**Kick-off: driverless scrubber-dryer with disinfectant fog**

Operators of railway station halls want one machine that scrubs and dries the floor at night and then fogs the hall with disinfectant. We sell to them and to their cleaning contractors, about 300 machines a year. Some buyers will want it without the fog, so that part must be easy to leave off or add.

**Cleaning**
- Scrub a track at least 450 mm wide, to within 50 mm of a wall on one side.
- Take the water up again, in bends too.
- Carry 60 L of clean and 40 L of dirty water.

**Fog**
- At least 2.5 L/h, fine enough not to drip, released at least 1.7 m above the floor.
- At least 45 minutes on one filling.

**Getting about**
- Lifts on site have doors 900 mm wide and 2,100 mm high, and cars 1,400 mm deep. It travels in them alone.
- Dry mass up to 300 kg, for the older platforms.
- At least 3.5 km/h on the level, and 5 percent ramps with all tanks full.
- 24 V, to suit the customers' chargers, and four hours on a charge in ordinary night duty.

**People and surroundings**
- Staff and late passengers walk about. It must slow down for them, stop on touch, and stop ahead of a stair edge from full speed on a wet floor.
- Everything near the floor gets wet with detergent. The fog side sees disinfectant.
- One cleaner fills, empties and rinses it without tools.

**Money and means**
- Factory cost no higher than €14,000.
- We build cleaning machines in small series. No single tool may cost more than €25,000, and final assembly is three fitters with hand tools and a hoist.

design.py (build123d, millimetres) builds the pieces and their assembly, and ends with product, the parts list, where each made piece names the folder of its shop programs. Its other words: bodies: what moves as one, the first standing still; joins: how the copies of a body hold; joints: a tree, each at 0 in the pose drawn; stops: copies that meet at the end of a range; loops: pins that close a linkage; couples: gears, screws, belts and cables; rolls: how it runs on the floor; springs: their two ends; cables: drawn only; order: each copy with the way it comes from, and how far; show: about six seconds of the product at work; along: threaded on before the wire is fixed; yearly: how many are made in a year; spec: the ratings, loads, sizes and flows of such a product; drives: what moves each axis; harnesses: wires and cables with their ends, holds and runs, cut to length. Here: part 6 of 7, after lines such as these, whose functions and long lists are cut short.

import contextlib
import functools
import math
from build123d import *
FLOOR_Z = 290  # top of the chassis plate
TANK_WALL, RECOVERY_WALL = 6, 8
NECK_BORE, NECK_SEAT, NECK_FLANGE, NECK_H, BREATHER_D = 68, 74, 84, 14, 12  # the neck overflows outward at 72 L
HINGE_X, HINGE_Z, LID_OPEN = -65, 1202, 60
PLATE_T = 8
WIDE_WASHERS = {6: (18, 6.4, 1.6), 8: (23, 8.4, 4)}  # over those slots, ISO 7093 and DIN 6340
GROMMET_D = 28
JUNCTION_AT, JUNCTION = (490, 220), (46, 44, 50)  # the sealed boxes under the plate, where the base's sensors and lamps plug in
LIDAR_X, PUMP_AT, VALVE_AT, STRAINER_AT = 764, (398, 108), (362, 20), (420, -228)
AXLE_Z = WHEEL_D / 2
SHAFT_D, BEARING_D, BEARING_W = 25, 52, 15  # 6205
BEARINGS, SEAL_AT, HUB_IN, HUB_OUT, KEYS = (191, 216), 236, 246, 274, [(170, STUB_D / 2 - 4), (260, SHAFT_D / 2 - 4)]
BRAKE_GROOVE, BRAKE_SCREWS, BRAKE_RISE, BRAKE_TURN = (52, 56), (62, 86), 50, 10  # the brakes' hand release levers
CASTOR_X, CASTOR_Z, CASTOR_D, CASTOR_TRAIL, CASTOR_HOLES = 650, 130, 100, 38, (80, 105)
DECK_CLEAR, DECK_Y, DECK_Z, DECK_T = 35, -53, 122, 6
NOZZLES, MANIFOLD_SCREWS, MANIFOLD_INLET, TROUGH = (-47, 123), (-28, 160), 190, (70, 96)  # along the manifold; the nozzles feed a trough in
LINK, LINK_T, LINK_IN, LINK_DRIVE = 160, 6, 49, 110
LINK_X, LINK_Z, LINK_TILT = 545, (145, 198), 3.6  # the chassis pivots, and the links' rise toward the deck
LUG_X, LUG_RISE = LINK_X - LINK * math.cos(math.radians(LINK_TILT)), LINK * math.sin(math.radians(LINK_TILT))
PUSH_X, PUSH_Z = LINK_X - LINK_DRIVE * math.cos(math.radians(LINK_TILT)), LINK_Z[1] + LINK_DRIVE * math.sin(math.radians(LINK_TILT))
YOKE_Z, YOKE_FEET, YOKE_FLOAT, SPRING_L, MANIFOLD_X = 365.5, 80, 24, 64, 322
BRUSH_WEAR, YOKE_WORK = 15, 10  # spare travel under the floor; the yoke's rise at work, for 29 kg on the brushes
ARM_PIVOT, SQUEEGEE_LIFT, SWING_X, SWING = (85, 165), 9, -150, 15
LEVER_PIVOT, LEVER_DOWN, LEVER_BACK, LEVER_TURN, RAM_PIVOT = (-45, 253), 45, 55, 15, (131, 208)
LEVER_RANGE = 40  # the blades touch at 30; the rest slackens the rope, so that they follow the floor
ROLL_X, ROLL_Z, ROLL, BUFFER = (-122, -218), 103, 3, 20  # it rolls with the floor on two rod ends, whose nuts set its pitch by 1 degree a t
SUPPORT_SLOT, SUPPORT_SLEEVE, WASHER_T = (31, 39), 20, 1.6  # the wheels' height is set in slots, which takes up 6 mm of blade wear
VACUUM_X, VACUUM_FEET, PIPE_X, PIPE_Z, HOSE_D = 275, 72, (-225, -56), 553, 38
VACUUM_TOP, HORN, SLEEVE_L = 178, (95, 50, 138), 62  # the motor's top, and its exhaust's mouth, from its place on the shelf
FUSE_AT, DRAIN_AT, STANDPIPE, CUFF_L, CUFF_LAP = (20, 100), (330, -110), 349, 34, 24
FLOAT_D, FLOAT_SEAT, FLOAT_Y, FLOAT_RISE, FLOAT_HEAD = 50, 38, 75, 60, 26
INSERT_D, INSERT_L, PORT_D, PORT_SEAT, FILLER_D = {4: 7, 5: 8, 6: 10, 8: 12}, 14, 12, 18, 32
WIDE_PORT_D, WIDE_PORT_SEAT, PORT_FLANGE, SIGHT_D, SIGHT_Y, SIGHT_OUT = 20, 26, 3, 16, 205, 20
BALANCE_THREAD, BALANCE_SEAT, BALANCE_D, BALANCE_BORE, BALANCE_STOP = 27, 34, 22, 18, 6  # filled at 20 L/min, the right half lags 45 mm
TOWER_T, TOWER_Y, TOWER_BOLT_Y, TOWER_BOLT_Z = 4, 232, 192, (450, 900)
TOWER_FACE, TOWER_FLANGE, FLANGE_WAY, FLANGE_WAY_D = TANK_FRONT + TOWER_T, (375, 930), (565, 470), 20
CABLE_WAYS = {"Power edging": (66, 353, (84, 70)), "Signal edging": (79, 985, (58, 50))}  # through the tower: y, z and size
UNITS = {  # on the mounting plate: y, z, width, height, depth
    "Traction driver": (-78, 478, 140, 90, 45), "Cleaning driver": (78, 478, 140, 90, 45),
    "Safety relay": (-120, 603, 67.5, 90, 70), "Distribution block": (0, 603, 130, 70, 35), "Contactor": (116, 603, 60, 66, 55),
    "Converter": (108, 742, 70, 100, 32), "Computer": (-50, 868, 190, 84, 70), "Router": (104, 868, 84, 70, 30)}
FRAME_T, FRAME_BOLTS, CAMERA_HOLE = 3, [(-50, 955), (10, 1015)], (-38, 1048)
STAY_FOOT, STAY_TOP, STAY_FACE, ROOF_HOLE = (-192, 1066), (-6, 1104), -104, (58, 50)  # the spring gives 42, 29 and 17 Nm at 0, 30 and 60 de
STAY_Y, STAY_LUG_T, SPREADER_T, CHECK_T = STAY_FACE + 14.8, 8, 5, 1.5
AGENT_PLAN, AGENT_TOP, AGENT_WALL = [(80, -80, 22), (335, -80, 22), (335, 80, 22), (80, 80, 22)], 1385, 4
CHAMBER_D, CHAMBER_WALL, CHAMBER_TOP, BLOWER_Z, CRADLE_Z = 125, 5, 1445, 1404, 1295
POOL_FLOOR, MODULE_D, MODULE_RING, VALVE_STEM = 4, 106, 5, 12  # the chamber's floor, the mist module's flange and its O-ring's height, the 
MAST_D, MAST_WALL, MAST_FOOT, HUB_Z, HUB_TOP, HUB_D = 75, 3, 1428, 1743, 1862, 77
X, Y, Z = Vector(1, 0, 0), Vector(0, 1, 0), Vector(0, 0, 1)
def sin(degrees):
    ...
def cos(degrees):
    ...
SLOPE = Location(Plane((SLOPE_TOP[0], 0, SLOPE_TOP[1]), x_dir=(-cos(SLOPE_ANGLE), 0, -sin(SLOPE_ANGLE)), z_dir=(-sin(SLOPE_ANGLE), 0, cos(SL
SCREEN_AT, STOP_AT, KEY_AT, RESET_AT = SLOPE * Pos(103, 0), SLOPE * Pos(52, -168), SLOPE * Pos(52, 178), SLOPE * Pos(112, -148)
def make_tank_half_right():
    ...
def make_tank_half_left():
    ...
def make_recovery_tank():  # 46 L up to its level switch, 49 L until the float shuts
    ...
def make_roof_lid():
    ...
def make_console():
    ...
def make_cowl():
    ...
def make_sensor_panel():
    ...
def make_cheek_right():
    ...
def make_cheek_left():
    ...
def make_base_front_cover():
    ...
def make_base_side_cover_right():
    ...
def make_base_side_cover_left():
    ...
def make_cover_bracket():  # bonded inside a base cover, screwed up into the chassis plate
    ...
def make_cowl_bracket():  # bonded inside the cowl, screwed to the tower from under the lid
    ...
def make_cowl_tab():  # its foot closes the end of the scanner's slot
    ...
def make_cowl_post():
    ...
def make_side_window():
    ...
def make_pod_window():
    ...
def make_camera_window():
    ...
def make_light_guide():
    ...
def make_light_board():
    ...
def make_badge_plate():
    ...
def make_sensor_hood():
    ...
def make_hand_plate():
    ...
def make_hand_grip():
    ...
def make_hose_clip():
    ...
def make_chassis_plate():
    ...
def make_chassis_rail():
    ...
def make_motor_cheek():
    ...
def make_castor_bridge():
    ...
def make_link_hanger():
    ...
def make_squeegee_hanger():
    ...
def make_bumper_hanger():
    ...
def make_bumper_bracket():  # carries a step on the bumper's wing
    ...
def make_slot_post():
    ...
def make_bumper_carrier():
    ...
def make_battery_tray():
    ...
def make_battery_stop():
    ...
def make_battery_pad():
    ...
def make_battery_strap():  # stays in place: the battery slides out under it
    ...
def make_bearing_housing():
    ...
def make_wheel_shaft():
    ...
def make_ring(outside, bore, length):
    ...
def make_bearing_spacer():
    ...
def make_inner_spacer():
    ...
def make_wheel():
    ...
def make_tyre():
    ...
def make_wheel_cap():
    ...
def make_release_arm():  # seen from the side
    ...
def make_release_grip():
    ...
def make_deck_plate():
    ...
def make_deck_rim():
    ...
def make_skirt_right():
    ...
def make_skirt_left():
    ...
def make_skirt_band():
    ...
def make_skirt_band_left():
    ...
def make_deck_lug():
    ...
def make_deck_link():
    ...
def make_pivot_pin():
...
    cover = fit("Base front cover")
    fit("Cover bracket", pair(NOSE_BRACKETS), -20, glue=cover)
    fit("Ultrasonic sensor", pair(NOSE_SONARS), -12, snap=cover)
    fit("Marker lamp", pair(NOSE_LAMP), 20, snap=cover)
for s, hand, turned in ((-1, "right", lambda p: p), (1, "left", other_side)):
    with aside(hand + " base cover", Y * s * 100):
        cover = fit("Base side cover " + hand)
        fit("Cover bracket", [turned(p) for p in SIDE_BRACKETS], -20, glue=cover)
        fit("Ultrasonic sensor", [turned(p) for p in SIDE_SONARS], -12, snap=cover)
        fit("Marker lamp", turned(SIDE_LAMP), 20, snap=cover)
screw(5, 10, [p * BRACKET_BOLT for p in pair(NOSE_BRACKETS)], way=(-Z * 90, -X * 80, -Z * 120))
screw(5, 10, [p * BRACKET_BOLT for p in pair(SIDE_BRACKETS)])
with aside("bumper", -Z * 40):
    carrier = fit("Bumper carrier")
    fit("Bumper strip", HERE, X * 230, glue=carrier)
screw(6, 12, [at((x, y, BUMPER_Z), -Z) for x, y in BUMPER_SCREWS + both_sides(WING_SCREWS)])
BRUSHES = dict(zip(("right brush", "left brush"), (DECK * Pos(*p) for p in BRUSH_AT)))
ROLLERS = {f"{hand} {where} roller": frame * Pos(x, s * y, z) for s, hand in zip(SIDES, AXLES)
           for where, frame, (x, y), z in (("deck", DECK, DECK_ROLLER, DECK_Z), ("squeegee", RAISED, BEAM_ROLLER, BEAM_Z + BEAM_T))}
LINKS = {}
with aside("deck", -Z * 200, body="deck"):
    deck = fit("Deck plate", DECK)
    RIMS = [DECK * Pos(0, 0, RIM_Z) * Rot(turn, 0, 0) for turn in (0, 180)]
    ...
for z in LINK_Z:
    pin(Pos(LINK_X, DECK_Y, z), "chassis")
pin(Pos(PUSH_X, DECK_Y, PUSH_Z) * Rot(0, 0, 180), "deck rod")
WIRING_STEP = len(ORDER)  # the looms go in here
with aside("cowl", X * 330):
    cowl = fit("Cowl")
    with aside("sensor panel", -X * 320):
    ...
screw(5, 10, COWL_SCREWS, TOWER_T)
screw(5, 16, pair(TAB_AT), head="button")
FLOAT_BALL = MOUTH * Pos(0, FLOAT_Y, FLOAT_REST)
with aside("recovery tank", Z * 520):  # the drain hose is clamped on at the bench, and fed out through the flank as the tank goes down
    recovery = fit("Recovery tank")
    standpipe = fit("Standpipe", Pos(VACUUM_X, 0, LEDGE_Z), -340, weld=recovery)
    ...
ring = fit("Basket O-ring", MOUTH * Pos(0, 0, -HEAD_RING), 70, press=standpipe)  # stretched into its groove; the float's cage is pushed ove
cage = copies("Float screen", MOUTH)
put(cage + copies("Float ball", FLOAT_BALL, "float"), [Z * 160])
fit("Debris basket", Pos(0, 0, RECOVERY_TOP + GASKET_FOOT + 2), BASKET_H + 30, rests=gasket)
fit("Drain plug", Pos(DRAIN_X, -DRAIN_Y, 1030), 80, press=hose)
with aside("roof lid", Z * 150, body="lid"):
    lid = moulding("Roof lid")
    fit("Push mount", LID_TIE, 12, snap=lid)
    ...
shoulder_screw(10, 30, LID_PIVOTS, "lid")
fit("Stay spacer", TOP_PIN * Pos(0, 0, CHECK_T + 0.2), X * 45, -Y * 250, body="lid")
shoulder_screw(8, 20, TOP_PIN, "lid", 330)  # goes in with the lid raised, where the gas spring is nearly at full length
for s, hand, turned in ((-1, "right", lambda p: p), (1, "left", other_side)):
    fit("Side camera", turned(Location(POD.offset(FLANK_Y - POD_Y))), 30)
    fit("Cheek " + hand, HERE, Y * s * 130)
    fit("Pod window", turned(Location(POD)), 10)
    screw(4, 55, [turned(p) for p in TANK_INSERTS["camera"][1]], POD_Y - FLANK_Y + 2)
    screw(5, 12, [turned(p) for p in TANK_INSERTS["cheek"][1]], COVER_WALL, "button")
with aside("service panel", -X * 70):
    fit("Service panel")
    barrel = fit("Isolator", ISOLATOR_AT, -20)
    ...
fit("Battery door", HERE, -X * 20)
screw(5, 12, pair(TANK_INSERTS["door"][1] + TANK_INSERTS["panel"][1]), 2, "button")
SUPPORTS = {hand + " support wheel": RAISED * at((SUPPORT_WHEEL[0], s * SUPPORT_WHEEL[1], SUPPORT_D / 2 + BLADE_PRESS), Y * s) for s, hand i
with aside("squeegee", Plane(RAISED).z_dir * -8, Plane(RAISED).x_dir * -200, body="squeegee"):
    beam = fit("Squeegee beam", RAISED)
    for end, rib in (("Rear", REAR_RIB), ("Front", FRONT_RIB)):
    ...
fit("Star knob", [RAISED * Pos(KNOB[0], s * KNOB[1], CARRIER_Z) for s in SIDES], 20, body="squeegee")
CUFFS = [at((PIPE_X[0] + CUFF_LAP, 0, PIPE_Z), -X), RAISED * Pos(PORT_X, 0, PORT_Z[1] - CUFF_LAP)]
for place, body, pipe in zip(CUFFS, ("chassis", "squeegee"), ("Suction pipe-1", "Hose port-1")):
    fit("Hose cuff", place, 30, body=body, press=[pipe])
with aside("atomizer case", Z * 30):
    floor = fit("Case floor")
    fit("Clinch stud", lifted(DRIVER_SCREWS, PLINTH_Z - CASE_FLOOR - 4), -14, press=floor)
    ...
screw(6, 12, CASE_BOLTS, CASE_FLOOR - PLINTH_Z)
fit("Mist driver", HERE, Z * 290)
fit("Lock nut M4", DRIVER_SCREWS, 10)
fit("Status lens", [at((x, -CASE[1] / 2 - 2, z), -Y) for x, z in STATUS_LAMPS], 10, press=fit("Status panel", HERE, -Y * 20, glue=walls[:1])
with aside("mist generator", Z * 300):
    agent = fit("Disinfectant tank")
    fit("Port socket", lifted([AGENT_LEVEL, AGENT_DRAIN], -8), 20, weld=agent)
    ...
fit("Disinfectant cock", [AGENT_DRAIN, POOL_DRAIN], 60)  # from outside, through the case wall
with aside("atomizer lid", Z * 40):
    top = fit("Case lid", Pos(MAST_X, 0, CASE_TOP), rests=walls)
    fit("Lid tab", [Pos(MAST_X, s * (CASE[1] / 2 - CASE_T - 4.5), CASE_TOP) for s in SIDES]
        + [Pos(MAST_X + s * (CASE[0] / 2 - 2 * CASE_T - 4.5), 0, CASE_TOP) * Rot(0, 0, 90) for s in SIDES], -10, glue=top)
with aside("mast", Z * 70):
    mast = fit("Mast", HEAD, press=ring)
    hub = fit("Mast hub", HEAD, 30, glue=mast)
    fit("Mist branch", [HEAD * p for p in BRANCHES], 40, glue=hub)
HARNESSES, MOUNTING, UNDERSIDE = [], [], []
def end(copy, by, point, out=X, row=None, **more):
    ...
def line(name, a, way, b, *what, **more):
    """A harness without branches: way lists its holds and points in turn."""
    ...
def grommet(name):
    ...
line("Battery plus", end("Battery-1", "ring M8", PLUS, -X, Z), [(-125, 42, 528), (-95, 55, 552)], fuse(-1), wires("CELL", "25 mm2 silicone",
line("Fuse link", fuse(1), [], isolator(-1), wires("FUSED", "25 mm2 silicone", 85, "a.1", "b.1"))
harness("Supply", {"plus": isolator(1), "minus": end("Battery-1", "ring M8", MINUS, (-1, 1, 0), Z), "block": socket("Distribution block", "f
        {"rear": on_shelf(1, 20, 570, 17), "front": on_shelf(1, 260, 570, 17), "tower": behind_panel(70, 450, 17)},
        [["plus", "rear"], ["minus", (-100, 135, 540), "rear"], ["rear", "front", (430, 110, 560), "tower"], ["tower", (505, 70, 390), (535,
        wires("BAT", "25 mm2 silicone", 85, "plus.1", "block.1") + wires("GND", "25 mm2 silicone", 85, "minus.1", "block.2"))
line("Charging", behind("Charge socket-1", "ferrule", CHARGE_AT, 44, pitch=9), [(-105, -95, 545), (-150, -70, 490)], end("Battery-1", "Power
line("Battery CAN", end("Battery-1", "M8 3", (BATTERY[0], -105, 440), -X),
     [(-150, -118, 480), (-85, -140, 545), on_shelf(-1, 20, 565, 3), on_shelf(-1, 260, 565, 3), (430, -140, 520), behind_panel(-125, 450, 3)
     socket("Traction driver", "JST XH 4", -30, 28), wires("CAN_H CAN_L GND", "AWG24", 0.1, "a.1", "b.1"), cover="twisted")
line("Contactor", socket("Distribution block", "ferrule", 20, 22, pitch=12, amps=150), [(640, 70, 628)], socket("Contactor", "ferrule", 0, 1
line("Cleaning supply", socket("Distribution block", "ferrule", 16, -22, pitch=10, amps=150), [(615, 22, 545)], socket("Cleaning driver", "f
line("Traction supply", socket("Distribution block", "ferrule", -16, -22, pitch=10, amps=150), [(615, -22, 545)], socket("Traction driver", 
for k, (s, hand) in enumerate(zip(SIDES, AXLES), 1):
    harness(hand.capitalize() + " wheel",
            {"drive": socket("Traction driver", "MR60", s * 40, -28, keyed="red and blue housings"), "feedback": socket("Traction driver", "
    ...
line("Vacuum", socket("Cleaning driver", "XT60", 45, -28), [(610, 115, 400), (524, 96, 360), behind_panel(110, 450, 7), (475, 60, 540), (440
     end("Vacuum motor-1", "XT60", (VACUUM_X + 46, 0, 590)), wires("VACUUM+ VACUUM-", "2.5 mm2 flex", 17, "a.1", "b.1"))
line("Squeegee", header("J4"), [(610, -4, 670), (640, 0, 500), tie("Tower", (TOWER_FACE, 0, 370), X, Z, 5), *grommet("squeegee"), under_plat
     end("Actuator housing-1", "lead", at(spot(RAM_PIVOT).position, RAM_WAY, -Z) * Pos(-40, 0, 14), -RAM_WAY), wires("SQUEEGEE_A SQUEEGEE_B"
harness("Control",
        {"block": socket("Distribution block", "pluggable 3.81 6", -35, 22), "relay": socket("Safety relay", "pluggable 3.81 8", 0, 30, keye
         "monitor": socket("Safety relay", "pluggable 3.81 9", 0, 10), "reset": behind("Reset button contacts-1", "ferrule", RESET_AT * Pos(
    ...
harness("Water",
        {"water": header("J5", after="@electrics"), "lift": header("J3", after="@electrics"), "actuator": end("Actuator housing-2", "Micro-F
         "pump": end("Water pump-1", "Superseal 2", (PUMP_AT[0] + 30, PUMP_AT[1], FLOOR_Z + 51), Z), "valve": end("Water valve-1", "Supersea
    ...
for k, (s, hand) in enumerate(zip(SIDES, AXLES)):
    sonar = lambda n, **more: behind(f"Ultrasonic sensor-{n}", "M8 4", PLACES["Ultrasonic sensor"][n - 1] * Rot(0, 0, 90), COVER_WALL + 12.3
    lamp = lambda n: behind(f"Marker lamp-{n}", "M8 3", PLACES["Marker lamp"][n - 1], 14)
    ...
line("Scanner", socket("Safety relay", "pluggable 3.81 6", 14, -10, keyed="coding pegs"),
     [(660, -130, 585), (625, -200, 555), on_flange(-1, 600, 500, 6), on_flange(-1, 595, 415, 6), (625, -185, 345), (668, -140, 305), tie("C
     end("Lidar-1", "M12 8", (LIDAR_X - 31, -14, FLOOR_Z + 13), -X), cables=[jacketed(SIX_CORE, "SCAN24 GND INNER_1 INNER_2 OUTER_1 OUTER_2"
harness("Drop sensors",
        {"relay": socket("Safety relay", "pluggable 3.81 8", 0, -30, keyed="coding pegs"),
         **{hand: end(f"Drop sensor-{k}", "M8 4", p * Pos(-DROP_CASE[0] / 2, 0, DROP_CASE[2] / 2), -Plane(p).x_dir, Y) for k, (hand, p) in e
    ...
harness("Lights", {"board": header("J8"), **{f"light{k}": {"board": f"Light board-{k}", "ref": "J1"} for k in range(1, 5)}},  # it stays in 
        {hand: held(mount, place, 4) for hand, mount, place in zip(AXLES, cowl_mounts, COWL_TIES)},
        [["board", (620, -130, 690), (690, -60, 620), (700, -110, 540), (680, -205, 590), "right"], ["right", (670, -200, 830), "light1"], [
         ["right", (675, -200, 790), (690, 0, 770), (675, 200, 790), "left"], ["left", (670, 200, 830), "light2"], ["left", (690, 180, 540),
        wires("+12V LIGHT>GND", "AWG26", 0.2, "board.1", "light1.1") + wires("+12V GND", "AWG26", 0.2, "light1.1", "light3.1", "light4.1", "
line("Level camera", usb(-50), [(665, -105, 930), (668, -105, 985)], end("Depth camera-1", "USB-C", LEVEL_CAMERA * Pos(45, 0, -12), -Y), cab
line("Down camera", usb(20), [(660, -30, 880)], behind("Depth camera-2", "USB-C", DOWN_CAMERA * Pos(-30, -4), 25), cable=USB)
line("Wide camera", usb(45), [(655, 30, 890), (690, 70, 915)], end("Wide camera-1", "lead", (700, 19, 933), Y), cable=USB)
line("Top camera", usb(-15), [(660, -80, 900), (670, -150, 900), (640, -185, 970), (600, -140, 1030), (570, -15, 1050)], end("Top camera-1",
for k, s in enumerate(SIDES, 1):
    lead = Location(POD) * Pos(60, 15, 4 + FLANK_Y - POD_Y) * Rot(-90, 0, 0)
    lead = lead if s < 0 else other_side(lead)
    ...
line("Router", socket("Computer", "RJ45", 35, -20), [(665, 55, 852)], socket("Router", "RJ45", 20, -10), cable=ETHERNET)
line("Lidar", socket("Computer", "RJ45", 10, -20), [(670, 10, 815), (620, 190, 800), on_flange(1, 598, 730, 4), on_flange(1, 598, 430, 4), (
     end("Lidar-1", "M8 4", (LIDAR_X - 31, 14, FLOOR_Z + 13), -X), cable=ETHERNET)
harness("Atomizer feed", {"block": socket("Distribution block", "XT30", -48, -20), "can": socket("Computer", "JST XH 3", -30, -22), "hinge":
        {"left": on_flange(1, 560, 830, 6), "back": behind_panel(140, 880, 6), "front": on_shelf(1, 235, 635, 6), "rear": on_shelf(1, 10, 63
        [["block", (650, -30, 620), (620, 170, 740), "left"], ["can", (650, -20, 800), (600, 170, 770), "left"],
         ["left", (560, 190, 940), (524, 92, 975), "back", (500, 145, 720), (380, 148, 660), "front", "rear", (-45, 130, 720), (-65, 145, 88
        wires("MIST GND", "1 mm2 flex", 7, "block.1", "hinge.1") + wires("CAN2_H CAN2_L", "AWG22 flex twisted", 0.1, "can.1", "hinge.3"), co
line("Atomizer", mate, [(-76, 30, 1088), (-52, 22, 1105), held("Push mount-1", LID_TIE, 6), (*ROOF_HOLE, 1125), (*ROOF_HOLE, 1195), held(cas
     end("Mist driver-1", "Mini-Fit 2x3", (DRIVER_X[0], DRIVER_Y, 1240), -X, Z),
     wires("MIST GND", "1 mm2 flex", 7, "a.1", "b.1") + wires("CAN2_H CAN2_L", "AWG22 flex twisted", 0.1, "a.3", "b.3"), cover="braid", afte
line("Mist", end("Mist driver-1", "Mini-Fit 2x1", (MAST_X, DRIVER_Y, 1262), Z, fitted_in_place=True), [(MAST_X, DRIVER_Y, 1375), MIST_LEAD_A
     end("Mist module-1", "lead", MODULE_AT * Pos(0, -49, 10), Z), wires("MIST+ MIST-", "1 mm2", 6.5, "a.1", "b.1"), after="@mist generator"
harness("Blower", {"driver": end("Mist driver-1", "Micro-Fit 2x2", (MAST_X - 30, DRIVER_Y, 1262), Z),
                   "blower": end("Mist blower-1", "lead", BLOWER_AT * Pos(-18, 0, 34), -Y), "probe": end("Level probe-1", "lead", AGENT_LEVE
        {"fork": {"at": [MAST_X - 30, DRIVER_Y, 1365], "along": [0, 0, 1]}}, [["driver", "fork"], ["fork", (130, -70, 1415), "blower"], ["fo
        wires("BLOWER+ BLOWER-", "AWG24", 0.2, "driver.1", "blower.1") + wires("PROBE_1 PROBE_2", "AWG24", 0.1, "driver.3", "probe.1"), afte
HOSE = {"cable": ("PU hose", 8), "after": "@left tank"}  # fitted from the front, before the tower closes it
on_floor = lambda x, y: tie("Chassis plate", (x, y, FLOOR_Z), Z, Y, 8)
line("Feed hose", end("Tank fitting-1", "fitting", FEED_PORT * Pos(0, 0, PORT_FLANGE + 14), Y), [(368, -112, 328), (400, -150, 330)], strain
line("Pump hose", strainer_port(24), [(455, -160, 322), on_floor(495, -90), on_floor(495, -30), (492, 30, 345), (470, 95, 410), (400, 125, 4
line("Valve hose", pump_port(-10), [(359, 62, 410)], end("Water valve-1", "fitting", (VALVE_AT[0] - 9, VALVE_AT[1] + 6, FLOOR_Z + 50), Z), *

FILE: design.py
line("Deck hose", end("Water valve-1", "fitting", (VALVE_AT[0] + 18, VALVE_AT[1] + 6, FLOOR_Z + 40)), [(440, 56, 335), *grommet("water"), (505, 95, 200), (470, 135, 150)],
     end("Spray manifold-1", "fitting", (MANIFOLD_X + 8, DECK_Y + MANIFOLD_INLET, DECK_Z + 5), after="@deck"), **HOSE)

ORDER[WIRING_STEP:WIRING_STEP] = MOUNTING
ORDER[BARE_CHASSIS:BARE_CHASSIS] = UNDERSIDE
for loom in HARNESSES:
    loom["after"] = loom["after"] or MOUNTING[-1]["put"][0]


# ======== Axes

def joint(name, on, moves, place, axis, kind="hinge", **more):
    return {"name": name, "type": kind, "on": on, "moves": moves, "at": xyz(place), "axis": [round(v, 6) for v in axis], **more}


def loop(first, second, place):
    return {"between": [first, second], "at": xyz(place), "axis": xyz(Y)}


def deck_stroke(rise):
    """How far the deck's actuator runs out for the deck to rise so far."""
    tilt = math.degrees(math.asin((LUG_RISE + rise) / LINK))
    return round(math.hypot(LINK_X - LINK_DRIVE * cos(tilt) - PUSH_X, YOKE_Z - LINK_Z[1] - LINK_DRIVE * sin(tilt)) - (YOKE_Z - PUSH_Z), 1)

def ram_stroke(turn):
    """How far the squeegee's actuator runs out for its lever to be let down so far."""
    return round(((LEVER * Rot(0, -turn, 0) * Pos(0, 0, -LEVER_DOWN)).position - spot(RAM_PIVOT).position).length - (RAM_PIN.position - spot(RAM_PIVOT).position).length, 1)


ROPE_RATIO = SQUEEGEE_LIFT / (2 * LEVER_TURN)
JOINTS = [
    *(joint(hand + " wheel", "chassis", hand + " wheel", axle * Pos(0, 0, BEARINGS[1]), Y) for hand, axle in AXLES.items()),
    joint("brake release", "chassis", "brake release", (0, 0, AXLE_Z), Y, range=[0, BRAKE_TURN], holds_by=["Traction brake-1", "Brake lever-1"]),
    joint("castor swivel", "chassis", "castor fork", (CASTOR_X, 0, CASTOR_Z - 15), Z),
    joint("castor wheels", "castor fork", "castor wheels", CASTOR_AXLE, Y),  # each of the twin wheels turns by itself
    *(joint(link, "chassis", link, place, Y) for link, place in LINKS.items()),
    joint("deck level", "right upper link", "deck", LINKS["right upper link"] * Pos(-LINK, 0), Y),
    joint("deck float", "chassis", "yoke", YOKE_SCREWS[0], Z, "slide", range=[0, YOKE_FLOAT], after={"deck lift": deck_stroke(-DECK_CLEAR) + YOKE_WORK}),  # the floor pushes the yoke up
    joint("deck actuator", "yoke", "deck actuator", (PUSH_X, DECK_Y, YOKE_Z), Y),
    joint("deck lift", "deck actuator", "deck rod", (PUSH_X, DECK_Y, YOKE_Z - 100), -Z, "slide", range=[deck_stroke(8), deck_stroke(-DECK_CLEAR - BRUSH_WEAR) + YOKE_WORK], after={"deck float": 0}),
    *(joint(brush, "deck", brush, place * Pos(0, 0, DECK_Z), Z) for brush, place in BRUSHES.items()),
    joint("lift lever", "chassis", "lift lever", LEVER, Y, range=[-LEVER_RANGE, 0]),
    joint("squeegee actuator", "chassis", "squeegee actuator", spot(RAM_PIVOT), Y),
    joint("squeegee lift", "squeegee actuator", "squeegee rod", spot(RAM_PIVOT).position + RAM_WAY * 100, RAM_WAY, "slide", range=[ram_stroke(LEVER_RANGE), 0]),
    joint("squeegee arm", "chassis", "squeegee arm", spot(ARM_PIVOT), Y, range=[-LEVER_RANGE * ROPE_RATIO, 0]),
    joint("squeegee swing", "squeegee arm", "swing plate", SWING_AXIS * Pos(0, 0, 15), Plane(RAISED).z_dir, range=[-SWING, SWING], holds_by="load"),  # the capped stop pins keep its rollers off the tyres
    joint("squeegee roll", "swing plate", "squeegee", ROLL_AXIS, Plane(RAISED).x_dir, range=[-ROLL, ROLL], holds_by="load"),  # raised, it hangs level under its axis
    *(joint(name, name.split()[1], name, place * Pos(0, 0, 15), Plane(place).z_dir) for name, place in ROLLERS.items()),
    *(joint(name, "squeegee", name, place * Pos(0, 0, 10), Y) for name, place in SUPPORTS.items()),
    joint("lid", "chassis", "lid", (HINGE_X, 0, HINGE_Z), -Y, range=[0, LID_OPEN], holds_by=["Gas spring tube-1", "Gas spring rod-1"]),
    joint("stay foot", "chassis", "stay rod", spot(STAY_FOOT, STAY_Y), Y),
    joint("stay", "stay rod", "stay tube", spot(STAY_FOOT, STAY_Y).position + STAY_WAY * 100, STAY_WAY, "slide"),
    joint("check strap", "lid", "check strap", spot(STAY_TOP, STAY_FACE - 1), Y),
    joint("emergency stop", "chassis", "emergency stop", STOP_AT * Pos(0, 0, EMERGENCY_STOP_RISE), -Plane(SLOPE).z_dir, "slide", range=[0, EMERGENCY_STOP_TRAVEL]),
    joint("reset button", "chassis", "reset button", RESET_AT * Pos(0, 0, RESET_BEZEL_H), -Plane(SLOPE).z_dir, "slide", range=[0, RESET_TRAVEL]),
    joint("float", "chassis", "float", FLOAT_BALL, Z, "slide", range=[0, FLOAT_RISE], holds_by="load"),
    *(joint(hand + " drain cock", "chassis", hand + " drain cock", place * COCK_SPINDLE, X, range=[0, 90], holds_by=[f"Drain cock-{k}", f"Cock handle-{k}"]) for k, (hand, place) in enumerate(COCKS.items(), 1)),
    joint("key switch", "chassis", "key switch", KEY_AT, Plane(SLOPE).z_dir, range=[-90, 0])]
LOOPS = [
    *(loop(link, "deck", place * Pos(-LINK, 0)) for link, place in LINKS.items() if link != "right upper link"),
    loop("deck rod", "right upper link", LINKS["right upper link"] * Pos(-LINK_DRIVE, 0)), loop("squeegee rod", "lift lever", RAM_PIN), loop("stay tube", "lid", spot(STAY_TOP, STAY_Y)),
    {**loop("check strap", "chassis", spot(STAY_FOOT, STAY_FACE - 1)), "type": "slot", "along": [round(v, 6) for v in STAY_WAY]}]
DRIVES = [
    *({"joint": hand + " wheel", "by": [f"Traction gearbox-{k}", f"Traction output-{k}"], "rated": 20, "peak": 50, "speed": 636, "brake": True} for k, hand in enumerate(AXLES, 1)),
    *({"joint": brush, "by": [f"Brush motor-{k}", f"Brush shaft-{k}"], "rated": 12, "peak": 24, "speed": 1200} for k, brush in enumerate(BRUSHES, 1)),
    *({"joint": lift, "by": [f"Actuator housing-{k}", f"Actuator rod-{k}"], "rated": 750, "peak": 1000, "speed": 12, "brake": True} for k, lift in enumerate(("squeegee lift", "deck lift"), 1))]
CABLES = [  # rope and hose are bought lengths, drawn along their way only
    {"d": 3, "finish": "stainless steel", "through": [["lift lever", xyz(ROPE_PIN.position - Z * 7.5), [0, 0, -1]], ["squeegee arm", xyz(ROPE_END * Pos(0, 0, 4)), xyz(Plane(ROPE_END).z_dir)]]},  # lifting rope
    {"d": 44, "finish": "black rubber", "through": [["chassis", xyz(CUFFS[0] * Pos(0, 0, CUFF_L)), [-1, 0, 0]], ["chassis", [-325, 0, 440], [0, 0, -1]],
                                                    ["squeegee", xyz(CUFFS[1] * Pos(0, 0, CUFF_L)), xyz(-Plane(RAISED).z_dir)]]}]  # corrugated suction hose
SHOW = [
    {"move": {"deck lift": deck_stroke(-DECK_CLEAR), "deck float": 0, "squeegee lift": ram_stroke(2 * LEVER_TURN)}, "light": True, "seconds": 1},
    {"move": {"deck lift": deck_stroke(-DECK_CLEAR) + YOKE_WORK, "deck float": YOKE_WORK}, "seconds": 0.3},
    {"move": {"roll": 700, "right brush": 1440, "left brush": -1440, "squeegee swing": SWING}, "seconds": 1.8, "steady": True},
    {"move": {"roll": 1400, "right brush": 2880, "left brush": -2880, "squeegee swing": -SWING}, "seconds": 1.8, "steady": True},
    {"move": {"deck lift": 0, "deck float": 0, "squeegee lift": 0, "squeegee swing": 0}, "seconds": 1}]


if __name__ == "__main__":
    chassis_plate = make_chassis_plate()
    chassis_rail = make_chassis_rail()
    motor_cheek = make_motor_cheek()
    castor_bridge = make_castor_bridge()
    link_hanger = make_link_hanger()
    squeegee_hanger = make_squeegee_hanger()
    bumper_hanger = make_bumper_hanger()
    bumper_bracket = make_bumper_bracket()
    battery_tray = make_battery_tray()
    cowl_post = make_cowl_post()
    slot_post = make_slot_post()
    grommet = make_grommet(GROMMET_D, 22, PLATE_T)
    junction_box = make_unit(*JUNCTION)
    cap_screw_m4x8__nylon_locking_patch = make_screw(4, 8, "cap")
    lever_hub = make_lever_hub()
    lever_plate = make_lever_plate()
    pivot_bush = make_flanged_bush(10, 7, 18)
    rope_thimble = make_rope_thimble()
    lever_pin = make_lever_pin()
    e_clip = make_clip(16, 8, 1, 6.5)
    actuator_housing = make_actuator_housing()
    actuator_rod = make_actuator_rod()
    pin_spacer = make_pin_spacer()
    pivot_pin = make_pivot_pin()
    brake_lever = make_brake_lever()
    traction_gearbox = make_traction_gearbox()
    traction_motor = make_traction_motor()
    traction_brake = make_traction_brake()
    traction_encoder = make_traction_encoder()
    traction_output = make_traction_output()
    bearing_housing = make_bearing_housing()
    wheel_shaft = make_wheel_shaft()
    bearing_outer_ring = make_ring(BEARING_D, 33.7, BEARING_W)
    bearing_inner_ring = make_ring(33.6, SHAFT_D, BEARING_W)
    inner_spacer = make_inner_spacer()
    bearing_spacer = make_bearing_spacer()
    shaft_circlip = make_clip(30, 23.9, 1.2, 4)
    bore_circlip = make_clip(55, 46, 2, 10)
    shaft_seal = make_ring(BEARING_D, 30, 7)
    key = make_key(8, 7, 22)
    cap_screw_m8x30__nylon_locking_patch = make_screw(8, 30, "cap")
    wheel = make_wheel()
    tyre = make_tyre()
    wheel_washer = make_ring(30, 8.4, 1.5)
    cap_screw_m8x16__nylon_locking_patch = make_screw(8, 16, "cap")
    wheel_cap = make_wheel_cap()
    button_screw_m4x8__nylon_locking_patch = make_screw(4, 8, "button")
    release_grip = make_release_grip()
    release_arm = make_release_arm()
    castor_plate = make_castor_plate()
    castor_fork = make_castor_fork()
    castor_wheels = make_castor_wheels()
    cap_screw_m10x25__nylon_locking_patch = make_screw(10, 25, "cap")
    lock_nut_m10 = make_nut(10, 16, 8.4, 3)
    squeegee_arm = make_squeegee_arm()
    swing_boss = make_swing_boss()
    swing_bush = make_flanged_bush(12, 12, 20)
    swing_plate = make_swing_plate()
    stop_pin = make_stop_pin()
    stop_cap = make_ring(20, 11.6, 20)
    shoulder_screw_12x30__nylon_locking_patch = make_shoulder_screw(12, 30)
    nut_m10 = make_nut(10, 16, 8.4)
    squeegee_carrier = make_squeegee_carrier()
    rubber_buffer = make_rubber_buffer()
    rod_end_body = make_rod_end_body()
    rod_end_ball = make_rod_end_ball()
    thin_nut_m12 = make_nut(12, 18, 6)
    cap_screw_m12x40__nylon_locking_patch = make_screw(12, 40, "cap")
    lock_nut_m12 = make_nut(12, 18, 10.8, 3.6)
    rope_stop = make_ring(9, 3, 9)
    lift_yoke = make_lift_yoke()
    stop_sleeve = make_stop_sleeve()
    load_spring = make_load_spring()
    shoulder_screw_10x70__nylon_locking_patch = make_shoulder_screw(10, 70)
    thin_nut_m8 = make_nut(8, 13, 4)
    battery = make_battery()
    battery_stop = make_battery_stop()
    cap_screw_m6x12__nylon_locking_patch = make_screw(6, 12, "cap")
    battery_strap = make_battery_strap()
    battery_pad = make_battery_pad()
    cap_screw_m5x10__nylon_locking_patch = make_screw(5, 10, "cap")
    lidar = make_lidar()
    water_pump = make_water_pump()
    water_valve = make_unit(36, 30, 50)
    strainer = make_strainer()
    muffler = make_muffler()
    tank_half_right = make_tank_half_right()
    insert_m8 = make_insert(8)
    insert_m6 = make_insert(6)
    insert_m5 = make_insert(5)
    insert_m4 = make_insert(4)
    port_insert = make_port_insert(PORT_D, PORT_SEAT)
    wide_port = make_port_insert(WIDE_PORT_D, WIDE_PORT_SEAT)
    balance_port = make_port_insert(BALANCE_THREAD, BALANCE_SEAT)
    lid_magnet = make_stud_disc(13, 4.5)
    breather = make_snap_cap(BREATHER_D, TANK_WALL)
    balance_fitting = make_balance_fitting()
    drain_cock = make_drain_cock()
    cock_handle = make_cock_handle()
    tank_fitting = make_tank_fitting()
    level_gauge = make_level_sensor()
    level_elbow = make_level_elbow()
    level_tube = make_level_tube()
    hose_clip = make_hose_clip()
    button_screw_m5x12__nylon_locking_patch = make_screw(5, 12, "button")
    vacuum_shelf = make_vacuum_shelf()
    suction_pipe = make_suction_pipe()
    pipe_foot = make_pipe_foot()
    button_screw_m5x16__nylon_locking_patch = make_screw(5, 16, "button")
    lock_nut_m5 = make_nut(5, 8, 4.7, 1.5)
    vacuum_motor = make_vacuum_motor()
    vacuum_sleeve = make_ring(56, 46.4, SLEEVE_L)
    hose_clamp_56 = make_hose_clamp(56)
    cap_screw_m6x8__nylon_locking_patch = make_screw(6, 8, "cap")
    main_fuse = make_unit(70, 30, 28)
    button_screw_m4x12__nylon_locking_patch = make_screw(4, 12, "button")
    lock_nut_m4 = make_nut(4, 7, 3.2, 1.8)
    wide_washer_m6 = make_ring(*WIDE_WASHERS[6])
    cap_screw_m6x16__nylon_locking_patch = make_screw(6, 16, "cap")
    hose_clamp_44 = make_hose_clamp(44)
    exhaust_hose = make_exhaust_hose()
    tank_half_left = make_tank_half_left()
    filler_neck = make_filler_neck()
    filler_sieve = make_filler_sieve()
    filler_cap = make_filler_cap()
    balance_hose = make_balance_hose()
    wide_washer_m8 = make_ring(*WIDE_WASHERS[8])
    cap_screw_m8x25__nylon_locking_patch = make_screw(8, 25, "cap")
    console = make_console()
    touch_screen = make_touch_screen()
    button_screw_m4x20__nylon_locking_patch = make_screw(4, 20, "button")
    reset_button_body = make_reset_button_body()
    reset_button_head = make_reset_button_head()
    reset_button_nut = make_key_selector_switch_nut()
    reset_button_contacts = make_reset_button_contacts()
    emergency_stop_body = make_emergency_stop_body()
    emergency_stop_head = make_emergency_stop_head()
    emergency_stop_nut = make_emergency_stop_nut()
    emergency_stop_contacts = make_emergency_stop_contacts()
    key_switch_head = make_key_selector_switch_head()
    key_switch_lock = make_key_selector_switch_lock()
    key_switch_nut = make_key_selector_switch_nut()
    key_switch_contacts = make_key_selector_switch_contacts()
    hand_grip = make_hand_grip()
    hand_plate = make_hand_plate()
    console_frame = make_console_frame()
    hinge_knuckle = make_hinge_knuckle()
    stay_lug = make_stay_lug()
    frame_grommet = make_grommet(25, 19, FRAME_T)
    check_strap = make_check_strap()
    stay_spacer = make_ring(14, 8.2, 8)
    gas_spring_tube = make_gas_spring_eyes_tube()
    gas_spring_rod = make_gas_spring_eyes_rod()
    shoulder_screw_8x20__nylon_locking_patch = make_shoulder_screw(8, 20)
    tower = make_tower()
    power_edging = make_edging(*CABLE_WAYS["Power edging"][2])
    signal_edging = make_edging(*CABLE_WAYS["Signal edging"][2])
    tower_grommet = make_grommet(FLANGE_WAY_D, 14, TOWER_T)
    drop_sensor = make_drop_sensor()
    mounting_plate = make_mounting_plate()
    traction_driver = make_unit(*UNITS["Traction driver"][2:], 9)
    cleaning_driver = make_unit(*UNITS["Cleaning driver"][2:], 9)
    safety_relay = make_unit(*UNITS["Safety relay"][2:])
    distribution_block = make_unit(*UNITS["Distribution block"][2:])
    contactor = make_unit(*UNITS["Contactor"][2:])
    converter = make_unit(*UNITS["Converter"][2:], 5)
    computer = make_unit(*UNITS["Computer"][2:], 15)
    router = make_unit(*UNITS["Router"][2:])
    standoff = make_standoff()
    controller_board = make_controller_board()
    cap_screw_m3x6__nylon_locking_patch = make_screw(3, 6, "cap")
    camera_bracket = make_camera_bracket()
    camera_gusset = make_camera_gusset()
    depth_camera = make_depth_camera()
    wide_camera = make_wide_camera()
    base_front_cover = make_base_front_cover()
    cover_bracket = make_cover_bracket()
    ultrasonic_sensor = make_ultrasonic_sensor()
    marker_lamp = make_marker_lamp()
    base_side_cover_right = make_base_side_cover_right()
    base_side_cover_left = make_base_side_cover_left()
    bumper_carrier = make_bumper_carrier()
    bumper_strip = make_bumper_strip()
    deck_plate = make_deck_plate()
    deck_rim = make_deck_rim()
    deck_lug = make_deck_lug()
    deck_link = make_deck_link()
    skirt_right = make_skirt_right()
    skirt_band = make_skirt_band()
    button_screw_m6x12__nylon_locking_patch = make_screw(6, 12, "button")
    guard_roller = make_guard_roller()
    shoulder_screw_10x30__nylon_locking_patch = make_shoulder_screw(10, 30)
    nut_m8 = make_nut(8, 13, 6.8)
    skirt_left = make_skirt_left()
    skirt_band_left = make_skirt_band_left()
    spray_manifold = make_spray_manifold()
    button_screw_m4x16__nylon_locking_patch = make_screw(4, 16, "button")
    brush_motor = make_brush_motor()
    brush_shaft = make_brush_shaft()
    brush_hub = make_brush_hub()
    magnet = make_ring(12, 0, 4)
    hub_washer = make_ring(20, 6.4, 1.5)
    brush_keeper = make_brush_keeper()
    disc_brush = make_disc_brush()
    cowl = make_cowl()
    sensor_panel = make_sensor_panel()
    camera_window = make_camera_window()
    badge_plate = make_badge_plate()
    sensor_hood = make_sensor_hood()
    top_camera = make_top_camera()
    light_guide = make_light_guide()
    light_board = make_light_board()
    cowl_bracket = make_cowl_bracket()
    cowl_tab = make_cowl_tab()
    tie_mount = make_tie_mount()
    side_window = make_side_window()
    recovery_tank = make_recovery_tank()
    standpipe = make_standpipe()
    drain_spigot = make_drain_spigot()
    inlet_tube = make_inlet_tube()
    level_sensor = make_level_sensor()
    lid_gasket = make_lid_gasket()
    suction_elbow = make_suction_elbow()
    hose_clamp_38 = make_hose_clamp(38)
    drain_hose = make_drain_hose()
    basket_o_ring = make_o_ring(43)
    float_screen = make_float_screen()
    float_ball = make_float_ball()
    debris_basket = make_debris_basket()
    drain_plug = make_drain_plug()
    roof_lid = make_roof_lid()
    push_mount = make_tie_mount(peg=True)
    lid_keeper = make_stud_disc(18, 1.8)
    stay_bracket = make_stay_bracket()
    stay_ear = make_stay_ear()
    side_camera = make_side_camera()
    cheek_right = make_cheek_right()
    pod_window = make_pod_window()
    cap_screw_m4x55__nylon_locking_patch = make_screw(4, 55, "cap")
    cheek_left = make_cheek_left()
    service_panel = make_service_panel()
    isolator = make_isolator()
    panel_nut = make_nut(22, 27, 5)
    isolator_key = make_isolator_key()
    charge_socket = make_charge_socket()
    battery_door = make_battery_door()
    squeegee_beam = make_squeegee_beam()
    rear_rib = make_rear_rib()
    clinch_nut = make_clinch_nut()
    front_rib = make_front_rib()
    hose_port = make_hose_port()
    wheel_lug = make_wheel_lug()
    channel_filler = make_channel_filler()
    cap_screw_m8x45__nylon_locking_patch = make_screw(8, 45, "cap")
    washer_m8 = make_ring(16, 8.4, WASHER_T)
    axle_sleeve = make_axle_sleeve()
    support_wheel = make_support_wheel()
    lock_nut_m8 = make_nut(8, 13, 6.8, 2.4)
    rear_blade = make_rear_blade()
    rear_strap = make_rear_strap()
    thumb_screw_m5x12 = make_thumb_screw(12)
    front_blade = make_front_blade()
    front_strap = make_front_strap()
    star_knob = make_star_knob()
    hose_cuff = make_ring(48, HOSE_D - 2, CUFF_L)
    case_floor = make_case_floor()
    clinch_stud = make_clinch_stud()
    case_wall = make_case_wall()
    case_strip = make_case_strip()
    tank_cradle = make_tank_cradle()
    mist_driver = make_mist_driver()
    status_panel = make_status_panel()
    status_lens = make_status_lens()
    disinfectant_tank = make_disinfectant_tank()
    port_socket = make_ring(PORT_SEAT, PORT_D, 8)
    mist_chamber = make_mist_chamber()
    chamber_floor = make_chamber_floor()
    valve_grommet = make_grommet(PORT_SEAT, VALVE_STEM, CHAMBER_WALL + 0.5)
    mist_module = make_mist_module()
    module_ring = make_o_ring(102)
    float_valve = make_float_valve()
    lead_grommet = make_grommet(10, 6, CHAMBER_WALL)
    mast_socket = make_mast_socket()
    chamber_o_ring = make_o_ring(110)
    thumb_screw_m5x16 = make_thumb_screw(16)
    o_ring = make_o_ring(MAST_D)
    mist_blower = make_mist_blower()
    level_probe = make_level_probe()
    disinfectant_cap = make_snap_cap(FILLER_D, AGENT_WALL)
    disinfectant_cock = make_disinfectant_cock()
    pool_socket = make_ring(PORT_SEAT, PORT_D, POOL_SOCKET)
    case_lid = make_case_lid()
    lid_tab = make_lid_tab()
    mast = make_mast()
    mast_hub = make_mast_hub()
    mist_branch = make_mist_branch()
    saddle_mount = make_saddle_mount()

    assembly = Compound(children=[
        *[place * chassis_plate for place in PLACES["Chassis plate"]],  # Chassis plate
        *[place * chassis_rail for place in PLACES["Chassis rail"]],  # Chassis rail
        *[place * motor_cheek for place in PLACES["Motor cheek"]],  # Motor cheek
        *[place * castor_bridge for place in PLACES["Castor bridge"]],  # Castor bridge
        *[place * link_hanger for place in PLACES["Link hanger"]],  # Link hanger
        *[place * squeegee_hanger for place in PLACES["Squeegee hanger"]],  # Squeegee hanger
        *[place * bumper_hanger for place in PLACES["Bumper hanger"]],  # Bumper hanger
        *[place * bumper_bracket for place in PLACES["Bumper bracket"]],  # Bumper bracket
        *[place * battery_tray for place in PLACES["Battery tray"]],  # Battery tray
        *[place * cowl_post for place in PLACES["Cowl post"]],  # Cowl post
        *[place * slot_post for place in PLACES["Slot post"]],  # Slot post
        *[place * grommet for place in PLACES["Grommet"]],  # Grommet
        *[place * junction_box for place in PLACES["Junction box"]],  # Junction box
        *[place * cap_screw_m4x8__nylon_locking_patch for place in PLACES["Cap screw M4x8, nylon locking patch"]],  # Cap screw M4x8, nylon locking patch
        *[place * lever_hub for place in PLACES["Lever hub"]],  # Lever hub
        *[place * lever_plate for place in PLACES["Lever plate"]],  # Lever plate
        *[place * pivot_bush for place in PLACES["Pivot bush"]],  # Pivot bush
        *[place * rope_thimble for place in PLACES["Rope thimble"]],  # Rope thimble
        *[place * lever_pin for place in PLACES["Lever pin"]],  # Lever pin
        *[place * e_clip for place in PLACES["E-clip"]],  # E-clip
        *[place * actuator_housing for place in PLACES["Actuator housing"]],  # Actuator housing
        *[place * actuator_rod for place in PLACES["Actuator rod"]],  # Actuator rod
        *[place * pin_spacer for place in PLACES["Pin spacer"]],  # Pin spacer
        *[place * pivot_pin for place in PLACES["Pivot pin"]],  # Pivot pin
        *[place * brake_lever for place in PLACES["Brake lever"]],  # Brake lever
        *[place * traction_gearbox for place in PLACES["Traction gearbox"]],  # Traction gearbox
        *[place * traction_motor for place in PLACES["Traction motor"]],  # Traction motor
        *[place * traction_brake for place in PLACES["Traction brake"]],  # Traction brake
        *[place * traction_encoder for place in PLACES["Traction encoder"]],  # Traction encoder
        *[place * traction_output for place in PLACES["Traction output"]],  # Traction output
        *[place * bearing_housing for place in PLACES["Bearing housing"]],  # Bearing housing
        *[place * wheel_shaft for place in PLACES["Wheel shaft"]],  # Wheel shaft
        *[place * bearing_outer_ring for place in PLACES["Bearing outer ring"]],  # Bearing outer ring
        *[place * bearing_inner_ring for place in PLACES["Bearing inner ring"]],  # Bearing inner ring
        *[place * inner_spacer for place in PLACES["Inner spacer"]],  # Inner spacer
        *[place * bearing_spacer for place in PLACES["Bearing spacer"]],  # Bearing spacer
        *[place * shaft_circlip for place in PLACES["Shaft circlip"]],  # Shaft circlip
        *[place * bore_circlip for place in PLACES["Bore circlip"]],  # Bore circlip
        *[place * shaft_seal for place in PLACES["Shaft seal"]],  # Shaft seal
        *[place * key for place in PLACES["Key"]],  # Key
        *[place * cap_screw_m8x30__nylon_locking_patch for place in PLACES["Cap screw M8x30, nylon locking patch"]],  # Cap screw M8x30, nylon locking patch
        *[place * wheel for place in PLACES["Wheel"]],  # Wheel
        *[place * tyre for place in PLACES["Tyre"]],  # Tyre
        *[place * wheel_washer for place in PLACES["Wheel washer"]],  # Wheel washer
        *[place * cap_screw_m8x16__nylon_locking_patch for place in PLACES["Cap screw M8x16, nylon locking patch"]],  # Cap screw M8x16, nylon locking patch
        *[place * wheel_cap for place in PLACES["Wheel cap"]],  # Wheel cap
        *[place * button_screw_m4x8__nylon_locking_patch for place in PLACES["Button screw M4x8, nylon locking patch"]],  # Button screw M4x8, nylon locking patch
        *[place * release_grip for place in PLACES["Release grip"]],  # Release grip
        *[place * release_arm for place in PLACES["Release arm"]],  # Release arm
        *[place * castor_plate for place in PLACES["Castor plate"]],  # Castor plate
        *[place * castor_fork for place in PLACES["Castor fork"]],  # Castor fork
        *[place * castor_wheels for place in PLACES["Castor wheels"]],  # Castor wheels
        *[place * cap_screw_m10x25__nylon_locking_patch for place in PLACES["Cap screw M10x25, nylon locking patch"]],  # Cap screw M10x25, nylon locking patch
        *[place * lock_nut_m10 for place in PLACES["Lock nut M10"]],  # Lock nut M10
        *[place * squeegee_arm for place in PLACES["Squeegee arm"]],  # Squeegee arm
        *[place * swing_boss for place in PLACES["Swing boss"]],  # Swing boss
        *[place * swing_bush for place in PLACES["Swing bush"]],  # Swing bush
        *[place * swing_plate for place in PLACES["Swing plate"]],  # Swing plate
        *[place * stop_pin for place in PLACES["Stop pin"]],  # Stop pin
        *[place * stop_cap for place in PLACES["Stop cap"]],  # Stop cap
        *[place * shoulder_screw_12x30__nylon_locking_patch for place in PLACES["Shoulder screw 12x30, nylon locking patch"]],  # Shoulder screw 12x30, nylon locking patch
        *[place * nut_m10 for place in PLACES["Nut M10"]],  # Nut M10
        *[place * squeegee_carrier for place in PLACES["Squeegee carrier"]],  # Squeegee carrier
        *[place * rubber_buffer for place in PLACES["Rubber buffer"]],  # Rubber buffer
        *[place * rod_end_body for place in PLACES["Rod end body"]],  # Rod end body
        *[place * rod_end_ball for place in PLACES["Rod end ball"]],  # Rod end ball
        *[place * thin_nut_m12 for place in PLACES["Thin nut M12"]],  # Thin nut M12
        *[place * cap_screw_m12x40__nylon_locking_patch for place in PLACES["Cap screw M12x40, nylon locking patch"]],  # Cap screw M12x40, nylon locking patch
        *[place * lock_nut_m12 for place in PLACES["Lock nut M12"]],  # Lock nut M12
        *[place * rope_stop for place in PLACES["Rope stop"]],  # Rope stop
        *[place * lift_yoke for place in PLACES["Lift yoke"]],  # Lift yoke
        *[place * stop_sleeve for place in PLACES["Stop sleeve"]],  # Stop sleeve
        *[place * load_spring for place in PLACES["Load spring"]],  # Load spring
        *[place * shoulder_screw_10x70__nylon_locking_patch for place in PLACES["Shoulder screw 10x70, nylon locking patch"]],  # Shoulder screw 10x70, nylon locking patch
        *[place * thin_nut_m8 for place in PLACES["Thin nut M8"]],  # Thin nut M8
        *[place * battery for place in PLACES["Battery"]],  # Battery
        *[place * battery_stop for place in PLACES["Battery stop"]],  # Battery stop
        *[place * cap_screw_m6x12__nylon_locking_patch for place in PLACES["Cap screw M6x12, nylon locking patch"]],  # Cap screw M6x12, nylon locking patch
        *[place * battery_strap for place in PLACES["Battery strap"]],  # Battery strap
        *[place * battery_pad for place in PLACES["Battery pad"]],  # Battery pad
        *[place * cap_screw_m5x10__nylon_locking_patch for place in PLACES["Cap screw M5x10, nylon locking patch"]],  # Cap screw M5x10, nylon locking patch
        *[place * lidar for place in PLACES["Lidar"]],  # Lidar
        *[place * water_pump for place in PLACES["Water pump"]],  # Water pump
        *[place * water_valve for place in PLACES["Water valve"]],  # Water valve
        *[place * strainer for place in PLACES["Strainer"]],  # Strainer
        *[place * muffler for place in PLACES["Muffler"]],  # Muffler
        *[place * tank_half_right for place in PLACES["Tank half right"]],  # Tank half right
        *[place * insert_m8 for place in PLACES["Insert M8"]],  # Insert M8
        *[place * insert_m6 for place in PLACES["Insert M6"]],  # Insert M6
        *[place * insert_m5 for place in PLACES["Insert M5"]],  # Insert M5
        *[place * insert_m4 for place in PLACES["Insert M4"]],  # Insert M4
        *[place * port_insert for place in PLACES["Port insert"]],  # Port insert
        *[place * wide_port for place in PLACES["Wide port"]],  # Wide port
        *[place * balance_port for place in PLACES["Balance port"]],  # Balance port
        *[place * lid_magnet for place in PLACES["Lid magnet"]],  # Lid magnet
        *[place * breather for place in PLACES["Breather"]],  # Breather
        *[place * balance_fitting for place in PLACES["Balance fitting"]],  # Balance fitting
        *[place * drain_cock for place in PLACES["Drain cock"]],  # Drain cock
        *[place * cock_handle for place in PLACES["Cock handle"]],  # Cock handle
        *[place * tank_fitting for place in PLACES["Tank fitting"]],  # Tank fitting
        *[place * level_gauge for place in PLACES["Level gauge"]],  # Level gauge
        *[place * level_elbow for place in PLACES["Level elbow"]],  # Level elbow
        *[place * level_tube for place in PLACES["Level tube"]],  # Level tube
        *[place * hose_clip for place in PLACES["Hose clip"]],  # Hose clip
        *[place * button_screw_m5x12__nylon_locking_patch for place in PLACES["Button screw M5x12, nylon locking patch"]],  # Button screw M5x12, nylon locking patch
        *[place * vacuum_shelf for place in PLACES["Vacuum shelf"]],  # Vacuum shelf
        *[place * suction_pipe for place in PLACES["Suction pipe"]],  # Suction pipe
        *[place * pipe_foot for place in PLACES["Pipe foot"]],  # Pipe foot
        *[place * button_screw_m5x16__nylon_locking_patch for place in PLACES["Button screw M5x16, nylon locking patch"]],  # Button screw M5x16, nylon locking patch
        *[place * lock_nut_m5 for place in PLACES["Lock nut M5"]],  # Lock nut M5
        *[place * vacuum_motor for place in PLACES["Vacuum motor"]],  # Vacuum motor
        *[place * vacuum_sleeve for place in PLACES["Vacuum sleeve"]],  # Vacuum sleeve
        *[place * hose_clamp_56 for place in PLACES["Hose clamp 56"]],  # Hose clamp 56
        *[place * cap_screw_m6x8__nylon_locking_patch for place in PLACES["Cap screw M6x8, nylon locking patch"]],  # Cap screw M6x8, nylon locking patch
        *[place * main_fuse for place in PLACES["Main fuse"]],  # Main fuse
        *[place * button_screw_m4x12__nylon_locking_patch for place in PLACES["Button screw M4x12, nylon locking patch"]],  # Button screw M4x12, nylon locking patch
        *[place * lock_nut_m4 for place in PLACES["Lock nut M4"]],  # Lock nut M4
        *[place * wide_washer_m6 for place in PLACES["Wide washer M6"]],  # Wide washer M6
        *[place * cap_screw_m6x16__nylon_locking_patch for place in PLACES["Cap screw M6x16, nylon locking patch"]],  # Cap screw M6x16, nylon locking patch
        *[place * hose_clamp_44 for place in PLACES["Hose clamp 44"]],  # Hose clamp 44
        *[place * exhaust_hose for place in PLACES["Exhaust hose"]],  # Exhaust hose
        *[place * tank_half_left for place in PLACES["Tank half left"]],  # Tank half left
        *[place * filler_neck for place in PLACES["Filler neck"]],  # Filler neck
        *[place * filler_sieve for place in PLACES["Filler sieve"]],  # Filler sieve
        *[place * filler_cap for place in PLACES["Filler cap"]],  # Filler cap
        *[place * balance_hose for place in PLACES["Balance hose"]],  # Balance hose
        *[place * wide_washer_m8 for place in PLACES["Wide washer M8"]],  # Wide washer M8
        *[place * cap_screw_m8x25__nylon_locking_patch for place in PLACES["Cap screw M8x25, nylon locking patch"]],  # Cap screw M8x25, nylon locking patch
        *[place * console for place in PLACES["Console"]],  # Console
        *[place * touch_screen for place in PLACES["Touch screen"]],  # Touch screen
        *[place * button_screw_m4x20__nylon_locking_patch for place in PLACES["Button screw M4x20, nylon locking patch"]],  # Button screw M4x20, nylon locking patch
        *[place * reset_button_body for place in PLACES["Reset button body"]],  # Reset button body
        *[place * reset_button_head for place in PLACES["Reset button head"]],  # Reset button head
        *[place * reset_button_nut for place in PLACES["Reset button nut"]],  # Reset button nut
        *[place * reset_button_contacts for place in PLACES["Reset button contacts"]],  # Reset button contacts
        *[place * emergency_stop_body for place in PLACES["Emergency stop body"]],  # Emergency stop body
        *[place * emergency_stop_head for place in PLACES["Emergency stop head"]],  # Emergency stop head
        *[place * emergency_stop_nut for place in PLACES["Emergency stop nut"]],  # Emergency stop nut
        *[place * emergency_stop_contacts for place in PLACES["Emergency stop contacts"]],  # Emergency stop contacts
        *[place * key_switch_head for place in PLACES["Key switch head"]],  # Key switch head
        *[place * key_switch_lock for place in PLACES["Key switch lock"]],  # Key switch lock
        *[place * key_switch_nut for place in PLACES["Key switch nut"]],  # Key switch nut
        *[place * key_switch_contacts for place in PLACES["Key switch contacts"]],  # Key switch contacts
        *[place * hand_grip for place in PLACES["Hand grip"]],  # Hand grip
        *[place * hand_plate for place in PLACES["Hand plate"]],  # Hand plate
        *[place * console_frame for place in PLACES["Console frame"]],  # Console frame
        *[place * hinge_knuckle for place in PLACES["Hinge knuckle"]],  # Hinge knuckle
        *[place * stay_lug for place in PLACES["Stay lug"]],  # Stay lug
        *[place * frame_grommet for place in PLACES["Frame grommet"]],  # Frame grommet
        *[place * check_strap for place in PLACES["Check strap"]],  # Check strap
        *[place * stay_spacer for place in PLACES["Stay spacer"]],  # Stay spacer
        *[place * gas_spring_tube for place in PLACES["Gas spring tube"]],  # Gas spring tube
        *[place * gas_spring_rod for place in PLACES["Gas spring rod"]],  # Gas spring rod
        *[place * shoulder_screw_8x20__nylon_locking_patch for place in PLACES["Shoulder screw 8x20, nylon locking patch"]],  # Shoulder screw 8x20, nylon locking patch
        *[place * tower for place in PLACES["Tower"]],  # Tower
        *[place * power_edging for place in PLACES["Power edging"]],  # Power edging
        *[place * signal_edging for place in PLACES["Signal edging"]],  # Signal edging
        *[place * tower_grommet for place in PLACES["Tower grommet"]],  # Tower grommet
        *[place * drop_sensor for place in PLACES["Drop sensor"]],  # Drop sensor
        *[place * mounting_plate for place in PLACES["Mounting plate"]],  # Mounting plate
        *[place * traction_driver for place in PLACES["Traction driver"]],  # Traction driver
        *[place * cleaning_driver for place in PLACES["Cleaning driver"]],  # Cleaning driver
        *[place * safety_relay for place in PLACES["Safety relay"]],  # Safety relay
        *[place * distribution_block for place in PLACES["Distribution block"]],  # Distribution block
        *[place * contactor for place in PLACES["Contactor"]],  # Contactor
        *[place * converter for place in PLACES["Converter"]],  # Converter
        *[place * computer for place in PLACES["Computer"]],  # Computer
        *[place * router for place in PLACES["Router"]],  # Router
        *[place * standoff for place in PLACES["Standoff"]],  # Standoff
        *[place * controller_board for place in PLACES["Controller board"]],  # Controller board
        *[place * cap_screw_m3x6__nylon_locking_patch for place in PLACES["Cap screw M3x6, nylon locking patch"]],  # Cap screw M3x6, nylon locking patch
        *[place * camera_bracket for place in PLACES["Camera bracket"]],  # Camera bracket
        *[place * camera_gusset for place in PLACES["Camera gusset"]],  # Camera gusset
        *[place * depth_camera for place in PLACES["Depth camera"]],  # Depth camera
        *[place * wide_camera for place in PLACES["Wide camera"]],  # Wide camera
        *[place * base_front_cover for place in PLACES["Base front cover"]],  # Base front cover
        *[place * cover_bracket for place in PLACES["Cover bracket"]],  # Cover bracket
        *[place * ultrasonic_sensor for place in PLACES["Ultrasonic sensor"]],  # Ultrasonic sensor
        *[place * marker_lamp for place in PLACES["Marker lamp"]],  # Marker lamp
        *[place * base_side_cover_right for place in PLACES["Base side cover right"]],  # Base side cover right
        *[place * base_side_cover_left for place in PLACES["Base side cover left"]],  # Base side cover left
        *[place * bumper_carrier for place in PLACES["Bumper carrier"]],  # Bumper carrier
        *[place * bumper_strip for place in PLACES["Bumper strip"]],  # Bumper strip
        *[place * deck_plate for place in PLACES["Deck plate"]],  # Deck plate
        *[place * deck_rim for place in PLACES["Deck rim"]],  # Deck rim
        *[place * deck_lug for place in PLACES["Deck lug"]],  # Deck lug
        *[place * deck_link for place in PLACES["Deck link"]],  # Deck link
        *[place * skirt_right for place in PLACES["Skirt right"]],  # Skirt right
        *[place * skirt_band for place in PLACES["Skirt band"]],  # Skirt band
        *[place * button_screw_m6x12__nylon_locking_patch for place in PLACES["Button screw M6x12, nylon locking patch"]],  # Button screw M6x12, nylon locking patch
        *[place * guard_roller for place in PLACES["Guard roller"]],  # Guard roller
        *[place * shoulder_screw_10x30__nylon_locking_patch for place in PLACES["Shoulder screw 10x30, nylon locking patch"]],  # Shoulder screw 10x30, nylon locking patch
        *[place * nut_m8 for place in PLACES["Nut M8"]],  # Nut M8
        *[place * skirt_left for place in PLACES["Skirt left"]],  # Skirt left
        *[place * skirt_band_left for place in PLACES["Skirt band left"]],  # Skirt band left
        *[place * spray_manifold for place in PLACES["Spray manifold"]],  # Spray manifold
        *[place * button_screw_m4x16__nylon_locking_patch for place in PLACES["Button screw M4x16, nylon locking patch"]],  # Button screw M4x16, nylon locking patch
        *[place * brush_motor for place in PLACES["Brush motor"]],  # Brush motor
        *[place * brush_shaft for place in PLACES["Brush shaft"]],  # Brush shaft
        *[place * brush_hub for place in PLACES["Brush hub"]],  # Brush hub
        *[place * magnet for place in PLACES["Magnet"]],  # Magnet
        *[place * hub_washer for place in PLACES["Hub washer"]],  # Hub washer
        *[place * brush_keeper for place in PLACES["Brush keeper"]],  # Brush keeper
        *[place * disc_brush for place in PLACES["Disc brush"]],  # Disc brush
        *[place * cowl for place in PLACES["Cowl"]],  # Cowl
        *[place * sensor_panel for place in PLACES["Sensor panel"]],  # Sensor panel
        *[place * camera_window for place in PLACES["Camera window"]],  # Camera window
        *[place * badge_plate for place in PLACES["Badge plate"]],  # Badge plate
        *[place * sensor_hood for place in PLACES["Sensor hood"]],  # Sensor hood
        *[place * top_camera for place in PLACES["Top camera"]],  # Top camera
        *[place * light_guide for place in PLACES["Light guide"]],  # Light guide
        *[place * light_board for place in PLACES["Light board"]],  # Light board
        *[place * cowl_bracket for place in PLACES["Cowl bracket"]],  # Cowl bracket
        *[place * cowl_tab for place in PLACES["Cowl tab"]],  # Cowl tab
        *[place * tie_mount for place in PLACES["Tie mount"]],  # Tie mount
        *[place * side_window for place in PLACES["Side window"]],  # Side window
        *[place * recovery_tank for place in PLACES["Recovery tank"]],  # Recovery tank
        *[place * standpipe for place in PLACES["Standpipe"]],  # Standpipe
        *[place * drain_spigot for place in PLACES["Drain spigot"]],  # Drain spigot
        *[place * inlet_tube for place in PLACES["Inlet tube"]],  # Inlet tube
        *[place * level_sensor for place in PLACES["Level sensor"]],  # Level sensor
        *[place * lid_gasket for place in PLACES["Lid gasket"]],  # Lid gasket
        *[place * suction_elbow for place in PLACES["Suction elbow"]],  # Suction elbow
        *[place * hose_clamp_38 for place in PLACES["Hose clamp 38"]],  # Hose clamp 38
        *[place * drain_hose for place in PLACES["Drain hose"]],  # Drain hose
        *[place * basket_o_ring for place in PLACES["Basket O-ring"]],  # Basket O-ring
        *[place * float_screen for place in PLACES["Float screen"]],  # Float screen
        *[place * float_ball for place in PLACES["Float ball"]],  # Float ball
        *[place * debris_basket for place in PLACES["Debris basket"]],  # Debris basket
        *[place * drain_plug for place in PLACES["Drain plug"]],  # Drain plug
        *[place * roof_lid for place in PLACES["Roof lid"]],  # Roof lid
        *[place * push_mount for place in PLACES["Push mount"]],  # Push mount
        *[place * lid_keeper for place in PLACES["Lid keeper"]],  # Lid keeper
        *[place * stay_bracket for place in PLACES["Stay bracket"]],  # Stay bracket
        *[place * stay_ear for place in PLACES["Stay ear"]],  # Stay ear
